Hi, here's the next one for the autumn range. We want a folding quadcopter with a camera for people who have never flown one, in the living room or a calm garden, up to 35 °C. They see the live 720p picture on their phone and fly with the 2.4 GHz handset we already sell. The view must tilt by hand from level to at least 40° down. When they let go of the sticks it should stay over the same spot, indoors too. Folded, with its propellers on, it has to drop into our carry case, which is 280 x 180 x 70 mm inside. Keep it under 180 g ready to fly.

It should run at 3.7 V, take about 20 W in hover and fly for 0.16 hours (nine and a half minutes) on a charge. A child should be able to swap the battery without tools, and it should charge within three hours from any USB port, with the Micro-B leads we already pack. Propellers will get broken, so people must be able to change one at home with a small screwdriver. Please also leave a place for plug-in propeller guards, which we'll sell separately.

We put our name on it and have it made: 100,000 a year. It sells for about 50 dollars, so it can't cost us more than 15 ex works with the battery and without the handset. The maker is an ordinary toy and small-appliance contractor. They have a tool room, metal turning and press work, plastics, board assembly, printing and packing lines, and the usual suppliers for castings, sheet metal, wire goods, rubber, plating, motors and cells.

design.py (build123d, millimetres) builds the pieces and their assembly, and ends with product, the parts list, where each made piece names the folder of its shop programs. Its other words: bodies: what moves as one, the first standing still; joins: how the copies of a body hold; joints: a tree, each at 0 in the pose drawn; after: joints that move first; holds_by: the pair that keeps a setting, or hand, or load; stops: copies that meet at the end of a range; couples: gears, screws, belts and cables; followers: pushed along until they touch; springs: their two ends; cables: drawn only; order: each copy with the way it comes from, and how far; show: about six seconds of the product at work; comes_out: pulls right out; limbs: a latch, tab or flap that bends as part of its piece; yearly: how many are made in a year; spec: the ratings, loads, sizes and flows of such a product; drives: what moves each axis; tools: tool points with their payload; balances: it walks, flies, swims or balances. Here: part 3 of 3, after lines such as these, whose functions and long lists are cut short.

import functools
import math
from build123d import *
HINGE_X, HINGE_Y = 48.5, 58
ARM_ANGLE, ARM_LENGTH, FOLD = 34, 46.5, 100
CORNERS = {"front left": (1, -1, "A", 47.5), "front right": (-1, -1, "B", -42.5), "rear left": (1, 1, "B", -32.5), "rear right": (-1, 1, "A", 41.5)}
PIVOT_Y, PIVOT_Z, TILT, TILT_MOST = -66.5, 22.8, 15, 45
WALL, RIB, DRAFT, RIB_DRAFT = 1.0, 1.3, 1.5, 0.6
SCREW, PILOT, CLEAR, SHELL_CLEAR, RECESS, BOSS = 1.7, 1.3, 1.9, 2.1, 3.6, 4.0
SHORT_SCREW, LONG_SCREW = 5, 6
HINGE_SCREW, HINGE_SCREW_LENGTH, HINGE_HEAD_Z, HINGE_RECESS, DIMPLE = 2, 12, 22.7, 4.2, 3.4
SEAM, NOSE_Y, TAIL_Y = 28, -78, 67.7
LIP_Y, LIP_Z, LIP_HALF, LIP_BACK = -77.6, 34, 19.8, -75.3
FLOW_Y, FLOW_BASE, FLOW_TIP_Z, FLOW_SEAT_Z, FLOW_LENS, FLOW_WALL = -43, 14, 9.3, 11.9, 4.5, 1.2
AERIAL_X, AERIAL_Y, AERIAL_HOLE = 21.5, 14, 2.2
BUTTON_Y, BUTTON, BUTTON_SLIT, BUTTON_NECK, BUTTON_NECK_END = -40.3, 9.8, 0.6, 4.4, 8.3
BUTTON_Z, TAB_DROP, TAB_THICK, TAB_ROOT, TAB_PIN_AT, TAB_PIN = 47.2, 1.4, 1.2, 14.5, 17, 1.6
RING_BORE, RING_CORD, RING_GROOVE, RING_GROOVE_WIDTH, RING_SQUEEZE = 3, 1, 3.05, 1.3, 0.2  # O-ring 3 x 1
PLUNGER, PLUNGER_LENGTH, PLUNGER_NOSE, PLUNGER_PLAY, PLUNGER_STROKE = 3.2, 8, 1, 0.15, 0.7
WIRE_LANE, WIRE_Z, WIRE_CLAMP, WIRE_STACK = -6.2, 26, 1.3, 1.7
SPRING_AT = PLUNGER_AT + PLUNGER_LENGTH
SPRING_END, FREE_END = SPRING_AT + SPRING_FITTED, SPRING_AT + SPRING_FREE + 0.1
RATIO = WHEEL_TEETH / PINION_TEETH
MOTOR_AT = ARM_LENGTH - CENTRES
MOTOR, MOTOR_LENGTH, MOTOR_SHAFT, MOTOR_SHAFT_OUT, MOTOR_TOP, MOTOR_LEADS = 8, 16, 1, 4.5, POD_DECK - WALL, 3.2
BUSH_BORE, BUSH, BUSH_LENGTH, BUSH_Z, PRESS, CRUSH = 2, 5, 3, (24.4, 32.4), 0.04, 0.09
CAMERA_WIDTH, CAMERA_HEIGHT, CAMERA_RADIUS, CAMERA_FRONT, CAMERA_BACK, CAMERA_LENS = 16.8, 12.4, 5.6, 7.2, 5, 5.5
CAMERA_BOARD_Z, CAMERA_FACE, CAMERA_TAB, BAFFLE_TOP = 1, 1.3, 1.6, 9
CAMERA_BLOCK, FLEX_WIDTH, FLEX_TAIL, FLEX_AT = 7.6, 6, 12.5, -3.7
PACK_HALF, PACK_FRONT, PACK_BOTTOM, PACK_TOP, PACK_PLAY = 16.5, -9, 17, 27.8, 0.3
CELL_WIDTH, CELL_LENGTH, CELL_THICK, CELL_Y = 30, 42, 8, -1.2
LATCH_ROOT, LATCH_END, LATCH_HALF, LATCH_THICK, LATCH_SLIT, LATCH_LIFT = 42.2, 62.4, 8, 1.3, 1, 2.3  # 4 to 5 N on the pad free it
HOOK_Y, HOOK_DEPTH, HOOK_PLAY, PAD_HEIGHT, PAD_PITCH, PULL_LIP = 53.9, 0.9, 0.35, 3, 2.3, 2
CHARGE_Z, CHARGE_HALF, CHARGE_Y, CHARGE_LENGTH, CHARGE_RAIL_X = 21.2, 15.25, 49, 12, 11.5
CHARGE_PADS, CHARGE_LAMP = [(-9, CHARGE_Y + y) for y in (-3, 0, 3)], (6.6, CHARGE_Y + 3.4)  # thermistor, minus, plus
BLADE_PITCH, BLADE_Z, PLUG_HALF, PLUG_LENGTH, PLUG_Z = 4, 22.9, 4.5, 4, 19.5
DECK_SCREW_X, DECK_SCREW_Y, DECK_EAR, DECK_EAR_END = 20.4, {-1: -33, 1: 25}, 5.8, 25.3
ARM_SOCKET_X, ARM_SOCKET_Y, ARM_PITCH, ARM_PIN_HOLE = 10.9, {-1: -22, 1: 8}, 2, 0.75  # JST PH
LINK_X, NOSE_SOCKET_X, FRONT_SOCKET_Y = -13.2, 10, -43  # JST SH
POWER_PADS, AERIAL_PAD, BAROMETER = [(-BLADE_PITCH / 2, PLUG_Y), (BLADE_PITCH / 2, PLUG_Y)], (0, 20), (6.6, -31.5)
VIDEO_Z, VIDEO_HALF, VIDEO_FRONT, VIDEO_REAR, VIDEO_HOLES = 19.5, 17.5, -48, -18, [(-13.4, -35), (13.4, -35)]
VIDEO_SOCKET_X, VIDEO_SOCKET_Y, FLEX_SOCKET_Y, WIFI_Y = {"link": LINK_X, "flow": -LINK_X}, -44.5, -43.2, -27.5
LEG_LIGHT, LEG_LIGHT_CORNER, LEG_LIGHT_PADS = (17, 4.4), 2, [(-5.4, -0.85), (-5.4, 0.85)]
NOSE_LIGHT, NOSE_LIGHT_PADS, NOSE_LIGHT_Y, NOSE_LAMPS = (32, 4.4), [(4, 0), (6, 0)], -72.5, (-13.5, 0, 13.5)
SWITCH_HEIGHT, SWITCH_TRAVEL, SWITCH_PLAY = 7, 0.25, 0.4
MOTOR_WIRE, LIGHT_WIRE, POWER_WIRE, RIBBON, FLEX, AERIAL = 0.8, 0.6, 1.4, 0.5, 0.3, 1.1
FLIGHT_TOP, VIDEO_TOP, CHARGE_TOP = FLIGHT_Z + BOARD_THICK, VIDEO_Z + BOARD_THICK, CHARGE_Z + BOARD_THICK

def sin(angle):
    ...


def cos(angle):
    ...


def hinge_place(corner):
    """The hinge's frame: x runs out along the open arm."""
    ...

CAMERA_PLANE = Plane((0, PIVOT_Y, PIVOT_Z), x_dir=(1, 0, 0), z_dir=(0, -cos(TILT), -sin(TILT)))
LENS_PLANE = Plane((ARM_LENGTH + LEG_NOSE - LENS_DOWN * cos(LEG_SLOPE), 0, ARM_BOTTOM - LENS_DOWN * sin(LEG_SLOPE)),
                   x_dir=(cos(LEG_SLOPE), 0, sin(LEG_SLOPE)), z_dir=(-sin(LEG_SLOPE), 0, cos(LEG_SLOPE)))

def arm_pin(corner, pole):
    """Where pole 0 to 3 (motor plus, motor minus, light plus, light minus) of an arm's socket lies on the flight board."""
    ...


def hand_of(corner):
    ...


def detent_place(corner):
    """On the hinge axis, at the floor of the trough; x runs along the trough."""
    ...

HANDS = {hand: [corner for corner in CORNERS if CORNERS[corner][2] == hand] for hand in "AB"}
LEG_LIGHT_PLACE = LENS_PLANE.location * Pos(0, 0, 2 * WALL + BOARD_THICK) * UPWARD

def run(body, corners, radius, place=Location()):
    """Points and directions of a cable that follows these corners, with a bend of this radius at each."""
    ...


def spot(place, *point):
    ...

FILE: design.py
def arm_wire(corner, pole):
    """From its pole of the plug down to the flank, under the deck's ear, through the stub and past the hinge sleeve to motor or light.
    It crosses the arm's hollow aslant to the fork that grips it, and bows out there with the length that folding frees."""
    side, end, hand, _ = CORNERS[corner]
    turn, hinge = hand_of(corner), hinge_place(corner)
    beside, upper = (0.38, -0.42)[pole > 1], side * end * (-1, 1)[pole % 2]
    z, pin_y, pin_z, ear_y = WIRE_Z + (WIRE_STACK - MOTOR_WIRE) / 2 * upper, arm_pin(corner, pole)[1], FLIGHT_TOP + 2.4, DECK_SCREW_Y[end]
    drop, flank = side * (21.7 + beside), side * (23.8 + beside)
    entry = (HINGE_X - abs(flank) + (beside - 0.6) * sin(ARM_ANGLE)) / cos(ARM_ANGLE)
    inboard = [(side * (ARM_SOCKET_X + 7.7), pin_y, pin_z), (drop, pin_y, pin_z), (drop, pin_y, z), (drop, ear_y - end * 4.6, z), (flank, ear_y - end * 1.4, z),
               spot(hinge, -entry, turn * (beside - 0.6), z), spot(hinge, -12, turn * (beside + 3.4), z)]
    lane = WIRE_LANE + beside
    outboard = [(-1, 5.5 + beside, z), (3.5 + beside / 3, 5.5 + beside, z), (17 + beside / 3, lane, z)]
    if pole < 2:
        terminal, well, low = upper * MOTOR_LEADS / 2, MOTOR_AT + 7.1, MOTOR_TOP - MOTOR_LENGTH - 3.8
        outboard += [(well, lane, z), (well, terminal / 2, z), (well, terminal / 2, low), (MOTOR_AT, terminal, low), (MOTOR_AT, terminal, MOTOR_TOP - MOTOR_LENGTH + 0.4)]
    else:
        x, y = LEG_LIGHT_PADS[pole % 2]
        pad, behind = spot(LEG_LIGHT_PLACE, x, turn * y, 0), spot(LEG_LIGHT_PLACE, x, turn * y, -2.6)
        well, across = MOTOR_AT + 8.5, 0.35 * upper - 2.5
        outboard += [(well, lane, z), (well, across, z), (well + 0.4 * upper, across, 19.5), behind, pad]
    colours = {"A": ("white", "black"), "B": ("red", "blue")}[hand] + ("yellow", "green")
    return {"d": MOTOR_WIRE if pole < 2 else LIGHT_WIRE, "finish": f"{colours[pole]} plastic",
            "through": run("body", inboard, 2.45) + run(f"{corner} arm", [(x, turn * y, z) for x, y, z in outboard], 2.45 if pole < 2 else 1.85, hinge)}


def body_cable(d, colour, corners, body="body"):
    return {"d": d, "finish": f"{colour} plastic", "through": run(body, corners, 3.1 * d)}


VIDEO_PLUG_Y, FLIGHT_PLUG_Y, PLUG_MIDDLE = VIDEO_SOCKET_Y - 4.4, FRONT_SOCKET_Y - 4.4, 1.45
VIDEO_PLUG_Z, FLIGHT_PLUG_Z, FLOW_BOARD_Z = VIDEO_TOP + PLUG_MIDDLE, FLIGHT_TOP + PLUG_MIDDLE, FLOW_SEAT_Z + 3.7
NOSE_LIGHT_Z, FLEX_Z = LIP_Z + NOSE_LIGHT[1] / 2, VIDEO_TOP + 0.52 + FLEX / 2
FLOW_LANE, FLOW_LOOP_Y = 8, -55  # the flow camera's ribbon passes inside the video board's rest, and turns up ahead of its plug
CHARGE_LANES = [(-13.9, 26.25, 2), (-14.55, 25.65, 1), (-15.1, 25.2, 0)]  # x and z beside the cell's round edge, y on its protection board

# Rails
#   VBAT, 3.7 V (2.9 V in a climb on a spent cell), 5.5 A in hover at 155 g (5.9 A at 163 g) and 8.7 A at the motors' limit:
#     cell and its protection > two 20 AWG leads > battery socket > battery plug, soldered in the flight board
#   +3V0, 40 mA: regulator on the flight board, for controller, receiver, inertial sensor and barometer, which sleep when it is switched off
#   AMPS, 3 V, 1 mA: +3V0 > a high-side MOSFET that the controller closes only while it is awake > the four current amplifiers
#   +3V3, 0.45 A: buck-boost converter on the flight board (0.8 A from 2.4 V up, switched by the controller) > link ribbon > video board, for Wi-Fi and the flow camera
#   +2V8, 40 mA, and +1V5, 80 mA: two regulators on the video board, for the nose camera
#   VBUS, 5 V, 0.5 A: any USB lead > charge socket > switching charger on the charge board, 0.59 A > three leads (plus, minus, thermistor) > the cell's protection; about two hours
# Loads
#   each motor, 1.3 A in hover: a low-side MOSFET with flyback diode and gate pull-down > poles 1 and 2 of its arm's plug > motor pair.
#     Blocked, it would take 6 A. An amplifier of gain 20 reads a 20 milliohm shunt under each MOSFET (0.8 V at 2 A); the controller samples it every millisecond,
#     shortens the pulses to hold 2 A, the rating of motor and plug, and drops all gates if a motor stays there at under half duty for 0.2 s
#   each leg light, 10 mA, and the nose light, 25 mA: the light MOSFET > poles 3 and 4 of the arm's plug > light pair; two-pole plug > nose pair
#   nose camera: its 24-way flex > the Wi-Fi module's 8-bit camera port, 160 Mbit/s at 20 MHz, for 12 Mbit/s of JPEG (720p, 25 frames of 60 kB a second)
#   flow camera (I2C): a ribbon to the video board, which sends the drift to the controller over the link ribbon
#   power button: the switch wakes the controller, or makes it drop all gates; there are no brakes or encoders
CABLES = [
    *[arm_wire(corner, pole) for corner in CORNERS for pole in range(4)],
    *[body_cable(LIGHT_WIRE, colour, [(-8, start, PACK_BOTTOM + WALL + CELL_THICK - 0.7), (x, start, z), (x, y, z), (pad, y, z), (pad, y, CHARGE_Z)], "battery")
      for (x, z, start), (pad, y), colour in zip(CHARGE_LANES, CHARGE_PADS, ("white", "black", "red"))],
    *[body_cable(POWER_WIRE, colour, [(x, CELL_Y, BLADE_Z), (x, PACK_FRONT + 6, BLADE_Z)], "battery") for (x, _), colour in zip(POWER_PADS, ("red", "black"))],
    *[body_cable(LIGHT_WIRE, colour, [(x, FLIGHT_PLUG_Y, FLIGHT_PLUG_Z), (x, -52, FLIGHT_PLUG_Z), (pad, -61, NOSE_LIGHT_Z), (pad, NOSE_LIGHT_Y, NOSE_LIGHT_Z)])
      for x, (pad, _), colour in zip((NOSE_SOCKET_X - 0.5, NOSE_SOCKET_X + 0.5), NOSE_LIGHT_PADS, ("yellow", "green"))],
    body_cable(RIBBON, "grey", [(LINK_X, FLIGHT_PLUG_Y, FLIGHT_PLUG_Z), (LINK_X, -54, FLIGHT_PLUG_Z), (LINK_X, -54, VIDEO_PLUG_Z), (LINK_X, VIDEO_PLUG_Y, VIDEO_PLUG_Z)]),
    body_cable(RIBBON, "orange", [(4, FLOW_Y, FLOW_BOARD_Z), (FLOW_LANE, FLOW_Y, FLOW_BOARD_Z), (FLOW_LANE, VIDEO_FRONT, FLOW_BOARD_Z),
                                  (VIDEO_SOCKET_X["flow"], VIDEO_FRONT - 4, FLOW_BOARD_Z), (VIDEO_SOCKET_X["flow"], FLOW_LOOP_Y, FLOW_BOARD_Z),
                                  (VIDEO_SOCKET_X["flow"], FLOW_LOOP_Y, VIDEO_PLUG_Z), (VIDEO_SOCKET_X["flow"], VIDEO_PLUG_Y, VIDEO_PLUG_Z)]),
    {"d": FLEX, "finish": "orange plastic",
     "through": run("camera", [(0, FLEX_AT, CAMERA_BOARD_Z), (0, FLEX_AT, -CAMERA_BACK - 0.3)], 1.5, CAMERA_PLANE.location)
     + run("body", [(0, -55.5, FLEX_Z + 4.5), (0, -52.5, FLEX_Z + 4.5), (0, -51, FLEX_Z), (0, FLEX_SOCKET_Y - 1, FLEX_Z)], 1.5)},
    # the Wi-Fi aerial runs from the module's coaxial socket out under the belly
    body_cable(AERIAL, "white", [(4, WIFI_Y + 5, VIDEO_TOP + 3), (14, -20, VIDEO_TOP + 3), (AERIAL_X, -16, VIDEO_TOP + 3), (AERIAL_X, AERIAL_Y, VIDEO_TOP + 3),
                                 (AERIAL_X, AERIAL_Y, 11.8), (20, 0, 11.8), (16.5, -10, 12.2), (16, -19, 12)]),
]

# ================================================================ Product
NUMBER = {corner: k + 1 for k, corner in enumerate(CORNERS)}
UP, DOWN = [0, 0, 1], [0, 0, -1]


def copies(name, count, first=1):
    return [f"{name}-{k}" for k in range(first, first + count)]


def own(name, corner):
    """The copy of a piece that belongs to this corner."""
    hand = CORNERS[corner][2]
    if name in ("Arm", "Leg", "Propeller"):
        return f"{name} {hand}-{HANDS[hand].index(corner) + 1}"
    return f"{name}-{NUMBER[corner]}"


def bushes(corner):
    return copies("Bush", 2, 2 * NUMBER[corner] - 1)


def leg_screws(corner):
    return copies("Leg screw", 3, 3 * NUMBER[corner] - 2)


def put(pieces, way, travel):
    return {"put": [pieces] if isinstance(pieces, str) else pieces, "from": [round(v, 4) for v in way], "travel": travel}


def arm_steps(corner):
    inward_way = (hinge_place(corner) * LENS_PLANE.location).z_axis.direction
    return [
        {"group": f"{corner} motor", "steps": [{"put": [own("Motor", corner), own("Motor shaft", corner)]}, put(own("Pinion", corner), UP, 8)]},
        {"group": f"{corner} light", "steps": [{"put": [own("Leg lens", corner)]}, put(own("Leg light", corner), inward_way, 5)]},
        {"group": f"{corner} leg", "steps": [{"put": [own("Leg", corner)]}, {"put": [f"@{corner} light"], "path": [list(inward_way * 2.5), [0, 0, 30]]}, put(own("Foot", corner), DOWN, 6)]},
        {"group": f"{corner} arm", "steps": [
            {"put": [own("Arm", corner)]}, put(bushes(corner)[0], DOWN, 8), put(bushes(corner)[1], UP, 8), put(f"@{corner} motor", DOWN, 20),
            put(own("Thrust washer", corner), DOWN, 5), put(own("Rotor shaft", corner), DOWN, 22), put(own("Gear wheel", corner), UP, 12),
            put(f"@{corner} leg", DOWN, 15), put(leg_screws(corner), DOWN, 8)]},
    ]


def moulded(folder, material, finish):
    return {"folder": folder, "material": material, "finish": finish}


def board(folder):
    return {"folder": folder, "material": "FR4", "finish": "green"}


def bought(name, material, finish, grams):
    return {"bought": name, "material": material, "finish": finish, "grams": grams}


def tapping(d, length):
    return {"bought": f"TAPPING {d}x{length}", "finish": "nickel"}


BLACK, WHITE = "#26272a plastic", "#f2f2f2 plastic"
MOTOR_NAME = "coreless motor 8 x 16, knurled shaft 1, 3.7 V, 50000 rpm, 2 A, neodymium magnet grade SH"
SWITCH_NAME = "tactile switch 6 x 6 x 7, surface mount, 1.6 N"
BUTTON_SWING = math.degrees((SWITCH_PLAY + SWITCH_TRAVEL) / TAB_ROOT)
LATCH_SWING = math.degrees((HOOK_DEPTH + 0.35) / (HOOK_Y - LATCH_ROOT))
# before folding, each rear propeller is turned parallel to the one in front of it
STOWED = {c: hand_of(c) * (CORNERS[c][3] - CORNERS[c.replace("rear", "front")][3]) for c in CORNERS}
PACK_TRAVEL = TAIL_Y - PACK_FRONT + 1
ROTOR_RATED, ROTOR_PEAK, ROTOR_RPM = 0.0059, 0.008, 5000  # N m at the propeller for 1.5 and 2 A, and its speed on a full cell; hover takes 0.005 at 4100 rpm

product = {
    "name": "Folding camera quadcopter",
    "yearly": 100000,
    "pieces": {
        "Lower body": moulded("lower_body", "ABS", BLACK),
        "Top shell": moulded("top_shell", "ABS", WHITE),
        "Button": moulded("button", "ABS", WHITE),
        "Deck": moulded("deck", "ABS", BLACK),
        "Visor": moulded("visor", "PC", "#3a1012 plastic"),
        "Camera front": moulded("camera_front", "ABS", BLACK),
        "Camera back": moulded("camera_back", "ABS", BLACK),
        "Battery tray": moulded("battery_tray", "ABS", BLACK),
        "Battery lid": moulded("battery_lid", "ABS", BLACK),
        # a heat-resistant grade that softens no lower than 120 °C: the motor may reach 102 °C
        "Arm A": moulded("arm_a", "PC-ABS", BLACK),
        "Arm B": moulded("arm_b", "PC-ABS", BLACK),
        "Leg A": moulded("leg_a", "PC-ABS", BLACK),
        "Leg B": moulded("leg_b", "PC-ABS", BLACK),
        "Leg lens": moulded("leg_lens", "PC", "#e8e8ea plastic"),
        "Foot": moulded("foot", "TPE", "#303134 rubber"),
        "Pinion": moulded("pinion", "acetal (POM)", BLACK),
        "Gear wheel": moulded("gear_wheel", "acetal (POM)", BLACK),
        "Propeller A": moulded("propeller_a", "PP", BLACK),
        "Propeller B": moulded("propeller_b", "PP", BLACK),
        "Cap": moulded("cap", "ABS", "chrome"),
        "Detent plunger": moulded("detent_plunger", "acetal (POM)", BLACK),
        "Rotor shaft": {"folder": "rotor_shaft", "material": "bolt steel 23MnB4", "finish": "steel"},
        "Bush": {"folder": "bush", "material": "sintered bronze", "finish": "bronze"},
        "Detent spring": {"folder": "detent_spring", "material": "spring steel", "finish": "steel"},
        "Barometer foam": {"folder": "barometer_foam", "material": "foam", "finish": "black foam"},
        "Flight board": board("flight_board"),
        "Video board": board("video_board"),
        "Charge board": board("charge_board"),
        "Leg light": board("leg_light"),
        "Nose light": board("nose_light"),
        # two motors are ordered for each direction; all four look alike
        "Motor": bought(MOTOR_NAME, "steel, nickel plated", "nickel", 3.6),
        "Motor shaft": bought(MOTOR_NAME, "stainless steel", "steel", 0.15),
        "Cell": bought("lithium polymer pouch cell 803040, 3.7 V, 900 mAh, 25 C, with 12 A protection board and thermistor", "cell in aluminium foil", "aluminium", 19.5),
        "Battery socket": bought("battery blade socket, 2 poles, 4 mm pitch, 12 A", "PA6", "black plastic", 0.6),
        "Battery plug": bought("battery blade plug for a board, right-angle, 2 poles, 4 mm pitch, 12 A", "PA6", "black plastic", 0.9),
        "Charge socket": bought("USB Micro-B socket, surface mount, 1.8 A", "stainless steel", "nickel", 0.2),
        "Nose camera": bought("720p camera module with JPEG encoder, 8-bit parallel port, 24-way flex, 2.8 V and 1.5 V, 0.25 W", "PC", "#101014 plastic", 0.9),
        "Flow camera": bought("optical-flow camera module, I2C, 3.3 V 0.05 W", "PC", "#101014 plastic", 0.4),
        "Aerial": bought("wire aerial 2.4 GHz, quarter wave, 0.56 mm", "copper", "tin", 0.07),
        "Switch body": bought(SWITCH_NAME, "PA6", "black plastic", 0.25),
        "Switch button": bought(SWITCH_NAME, "POM", "grey plastic", 0.06),
        "Arm socket": bought("JST PH socket S4B-PH-K, 4 poles, 2 A", "PA6", "white plastic", 0.25),
        "Arm plug": bought("JST PH plug PHR-4, 4 poles, 2 A", "PA6", "white plastic", 0.2),
        "Signal socket": bought("JST SH socket SM04B, 4 poles, 1 A", "PA6", "ivory plastic", 0.07),
        "Signal plug": bought("JST SH plug SHR-04, 4 poles, 1 A", "PA6", "white plastic", 0.05),
        "Flex socket": bought("FPC socket FH12-24S, 24 poles, 0.5 mm pitch, 0.5 A", "PA6", "ivory plastic", 0.25),
        "Light socket": bought("JST SH socket SM02B, 2 poles, 1 A", "PA6", "ivory plastic", 0.05),
        "Light plug": bought("JST SH plug SHR-02, 2 poles, 1 A", "PA6", "white plastic", 0.03),
        "Friction ring": {"bought": f"ORING {RING_BORE}x{RING_CORD}"},
        "Thrust washer": {"bought": "ISO7089 M2"},
        "Propeller screw": tapping(SCREW, LONG_SCREW),
        "Leg screw": tapping(SCREW, SHORT_SCREW),
        "Hinge screw": tapping(HINGE_SCREW, HINGE_SCREW_LENGTH),
        "Shell screw": tapping(SCREW, LONG_SCREW),
        "Deck screw": tapping(SCREW, LONG_SCREW),
        "Board screw": tapping(SCREW, SHORT_SCREW),
    },
    "bodies": {
        "body": ["Lower body-1", "Top shell-1"],
        "camera": ["Camera front-1", "Camera back-1", "Nose camera-1", *copies("Friction ring", 2)],
        "battery": ["Battery tray-1", "Battery lid-1", "Cell-1", "Battery socket-1", "Charge board-1", "Charge socket-1"],
        "switch": ["Switch button-1"],
        **{f"{c} arm": [*(own(n, c) for n in ("Arm", "Leg", "Leg lens", "Leg light", "Foot", "Motor")), *bushes(c), *leg_screws(c)] for c in CORNERS},
        **{f"{c} rotor": [own(n, c) for n in ("Gear wheel", "Rotor shaft", "Thrust washer", "Propeller", "Propeller screw", "Cap")] for c in CORNERS},
        **{f"{c} motor": [own("Motor shaft", c), own("Pinion", c)] for c in CORNERS},
        **{f"{c} detent": [own("Detent plunger", c)] for c in CORNERS},
    },
    "joins": [
        ["Camera front-1", "Camera back-1", "glue"],
        ["Nose camera-1", "Camera front-1", "glue"],
        ["Button-1", "Top shell-1", "glue"],
        ["Visor-1", "Top shell-1", "glue"],
        ["Flow camera-1", "Lower body-1", "glue"],
        ["Nose light-1", "Lower body-1", "glue"],
        ["Battery lid-1", "Battery tray-1", "weld"],  # ultrasonic; its energy director is melted away
        ["Cell-1", "Battery tray-1", "glue"],  # double-sided tape
        ["Battery socket-1", "Battery tray-1", "glue"],
        ["Charge board-1", "Battery tray-1", "glue"],
        ["Charge socket-1", "Charge board-1", "solder"],
        ["Barometer foam-1", "Flight board-1", "glue"],  # self-adhesive under the ring only
        *[[part, "Flight board-1", "solder"] for part in ("Battery plug-1", "Aerial-1", "Switch body-1", "Signal socket-1", "Light socket-1", *copies("Arm socket", 4))],
        *[[part, "Video board-1", "solder"] for part in ("Flex socket-1", *copies("Signal socket", 2, 2))],
        # the plugs are held by their contacts and small detent bumps, and pull out by hand
        *[[f"{kind} plug-{k}", f"{kind} socket-{k}", "press"] for kind, count in (("Arm", 4), ("Signal", 3), ("Light", 1)) for k in range(1, count + 1)],
        *[[own(a, c), own(b, c), how] for c in CORNERS for a, b, how in (
            ("Motor", "Arm", "press"), ("Pinion", "Motor shaft", "press"), ("Gear wheel", "Rotor shaft", "press"), ("Cap", "Propeller", "press"),
            ("Foot", "Leg", "snap"), ("Leg lens", "Leg", "glue"), ("Leg light", "Leg lens", "glue"))],
        *[[bush, own("Arm", c), "press"] for c in CORNERS for bush in bushes(c)],
    ],
    "joints": [
        *[{"name": f"{c} fold", "type": "hinge", "on": "body", "moves": f"{c} arm", "at": spot(hinge_place(c), 0, 0, SEAM), "axis": [0, 0, hand_of(c)], "range": [0, FOLD],
           "holds_by": [own("Detent plunger", c), own("Arm", c)]} for c in CORNERS],
        *[{"name": f"{c} detent", "type": "slide", "on": "body", "moves": f"{c} detent", "at": spot(detent_place(c), SPRING_AT, 0, PLUNGER / 2),
           "axis": tuple(detent_place(c).x_axis.direction), "range": [0, PLUNGER_STROKE]} for c in CORNERS],
        *[{"name": f"{c} rotor", "type": "hinge", "on": f"{c} arm", "moves": f"{c} rotor", "at": spot(hinge_place(c), ARM_LENGTH, 0, BUSH_Z[1]), "axis": [0, 0, -hand_of(c)]} for c in CORNERS],
        *[{"name": f"{c} motor", "type": "hinge", "on": f"{c} arm", "moves": f"{c} motor", "at": spot(hinge_place(c), MOTOR_AT, 0, MOTOR_TOP), "axis": [0, 0, -hand_of(c)]} for c in CORNERS],
        {"name": "tilt", "type": "hinge", "on": "body", "moves": "camera", "at": [0, PIVOT_Y, PIVOT_Z], "axis": [1, 0, 0], "range": [-TILT, TILT_MOST - TILT],
         "holds_by": ["Friction ring-1", "Lower body-1"]},
        {"name": "battery", "type": "slide", "on": "body", "moves": "battery", "at": [0, PACK_FRONT, BLADE_Z], "axis": [0, 1, 0], "range": [0, PACK_TRAVEL], "comes_out": True,
         "after": {"latch": LATCH_SWING}, "holds_by": ["Battery tray-1", "Lower body-1"]},
        {"name": "switch", "type": "slide", "on": "body", "moves": "switch", "at": [0, BUTTON_Y, FLIGHT_TOP + SWITCH_HEIGHT], "axis": DOWN, "range": [0, SWITCH_TRAVEL]},
    ],
    "limbs": [
        {"name": "button", "of": "Button-1", "box": [[-BUTTON, -BUTTON, -8], [BUTTON, TAB_ROOT, 1]],
         "at": [0, BUTTON_Y + TAB_ROOT, BUTTON_Z - TAB_DROP - TAB_THICK / 2], "axis": [1, 0, 0], "range": [0, BUTTON_SWING]},
        {"name": "latch", "of": "Battery tray-1", "box": [[-LATCH_HALF - 0.4, LATCH_ROOT, PACK_BOTTOM - PAD_HEIGHT - 0.5], [LATCH_HALF + 0.4, LATCH_END + 0.4, PACK_BOTTOM + LATCH_THICK + 0.5]],
         "at": [0, LATCH_ROOT, PACK_BOTTOM + LATCH_THICK / 2], "axis": [1, 0, 0], "range": [0, LATCH_SWING]},
    ],
    "followers": [
        {"joint": "switch", "between": ["Switch button-1", "button"], "toward": -1},
        *[{"joint": f"{c} detent", "between": [own("Detent plunger", c), own("Arm", c)], "toward": -1} for c in CORNERS],
    ],
    # Plungers, gear teeth and hinge bosses are greased; the bushes hold their own oil.
    "springs": [{"copy": own("Detent spring", c), "from": [f"{c} detent", spot(detent_place(c), SPRING_AT, 0, PLUNGER / 2)],
                 "to": ["body", spot(detent_place(c), SPRING_END, 0, PLUNGER / 2)]} for c in CORNERS],
    "stops": [
        *[{"joint": f"{c} fold", "at": at, "between": [own("Arm", c), "Lower body-1"]} for c in CORNERS for at in (0, FOLD)],
        {"joint": "tilt", "at": -TILT, "between": ["Camera back-1", "Top shell-1"]},
        {"joint": "tilt", "at": TILT_MOST - TILT, "between": ["Camera back-1", "Lower body-1"]},
        {"joint": "battery", "at": 0, "between": ["Battery tray-1", "Lower body-1"]},
    ],
    "couples": [{"follows": f"{c} motor", "drive": f"{c} rotor", "ratio": -RATIO, "between": [own("Pinion", c), own("Gear wheel", c)]} for c in CORNERS],
    "drives": [{"joint": f"{c} rotor", "by": [own("Motor", c), own("Motor shaft", c)], "rated": ROTOR_RATED, "peak": ROTOR_PEAK, "speed": ROTOR_RPM * 6, "brake": False} for c in CORNERS],
    "tools": [{"on": "Camera front-1", "at": spot(CAMERA_PLANE.location, 0, 0, CAMERA_FRONT), "payload_kg": 0}],  # the lens: it carries no load
    "balances": True,  # it flies; at rest it stands on its four feet
    "cables": CABLES,
    # Leads are laid, soldered and plugged in at the step of the piece that they end on
    "order": [
        *[step for c in CORNERS for step in arm_steps(c)],
        {"group": "camera", "steps": [{"put": ["Camera front-1"]}, put("Nose camera-1", -CAMERA_PLANE.z_dir, 10), put("Camera back-1", -CAMERA_PLANE.z_dir, 8),
                                      put("Friction ring-1", [-1, 0, 0], 4), put("Friction ring-2", [1, 0, 0], 4)]},
        {"group": "video", "steps": [{"put": ["Video board-1"]}, put(["Flex socket-1", *copies("Signal socket", 2, 2)], UP, 5)]},
        {"group": "flight", "steps": [{"put": ["Flight board-1"]}, put(["Switch body-1", "Switch button-1"], UP, 5),
                                      put(["Signal socket-1", "Light socket-1", *copies("Arm socket", 4), "Aerial-1"], UP, 6), put("Battery plug-1", DOWN, 5), put("Barometer foam-1", UP, 5)]},
        {"group": "charger", "steps": [{"put": ["Charge board-1"]}, put("Charge socket-1", UP, 5)]},
        {"group": "battery", "steps": [{"put": ["Battery tray-1"]}, put(["Cell-1", "Battery socket-1"], UP, 12), put("@charger", UP, 10), put("Battery lid-1", UP, 10)]},
        {"group": "top", "steps": [{"put": ["Top shell-1"]}, put(["Button-1", "Visor-1"], DOWN, 25)]},
        {"put": ["Lower body-1"]},
        put("Flow camera-1", UP, 30),
        put("@video", UP, 25), put(copies("Board screw", 2, 5), UP, 15),
        put(copies("Signal plug", 2, 2), [0, -1, 0], 6),
        put("@camera", UP, 25),
        put([f"@{c} arm" for c in CORNERS], UP, 35),
        put(copies("Detent plunger", 4), UP, 8), put(copies("Detent spring", 4), UP, 8),
        put("Deck-1", UP, 15), put(copies("Deck screw", 4), UP, 10),
        put("@flight", UP, 20), put(copies("Board screw", 4), UP, 12),
        put(["Signal plug-1", "Light plug-1"], [0, -1, 0], 6),
        *[put([own("Arm plug", c) for c in CORNERS if CORNERS[c][0] == side], [side, 0, 0], 8) for side in (1, -1)],
        put("Nose light-1", UP, 10),
        put("@top", UP, 30),
        put(copies("Shell screw", 4) + copies("Hinge screw", 4), DOWN, 20),
        put([own("Propeller", c) for c in CORNERS], UP, 10), put(copies("Propeller screw", 4), UP, 10), put(copies("Cap", 4), UP, 6),
        put("@battery", [0, 1, 0], PACK_TRAVEL),
    ],
    "show": [
        {"move": {f"{c} rotor": STOWED[c] for c in CORNERS}, "seconds": 0.4},
        {"move": {**{f"{c} fold": FOLD for c in CORNERS}, **{f"{c} rotor": STOWED[c] + FOLD for c in CORNERS}}, "seconds": 1.2},
        {"move": {**{f"{c} fold": 0 for c in CORNERS}, **{f"{c} rotor": STOWED[c] for c in CORNERS}}, "seconds": 1.2},
        {"move": {"tilt": TILT_MOST - TILT, "button": BUTTON_SWING}, "seconds": 0.5},
        {"move": {"button": 0}, "light": True, "seconds": 0.3},
        {"move": {"tilt": 0, **{f"{c} rotor": 2160 for c in CORNERS}}, "seconds": 3, "steady": True},
    ],
    "spec": {"grams": 163, "size": [None, None, 60], "volts": 3.7, "watts": 20, "run_hours": 0.16},
}
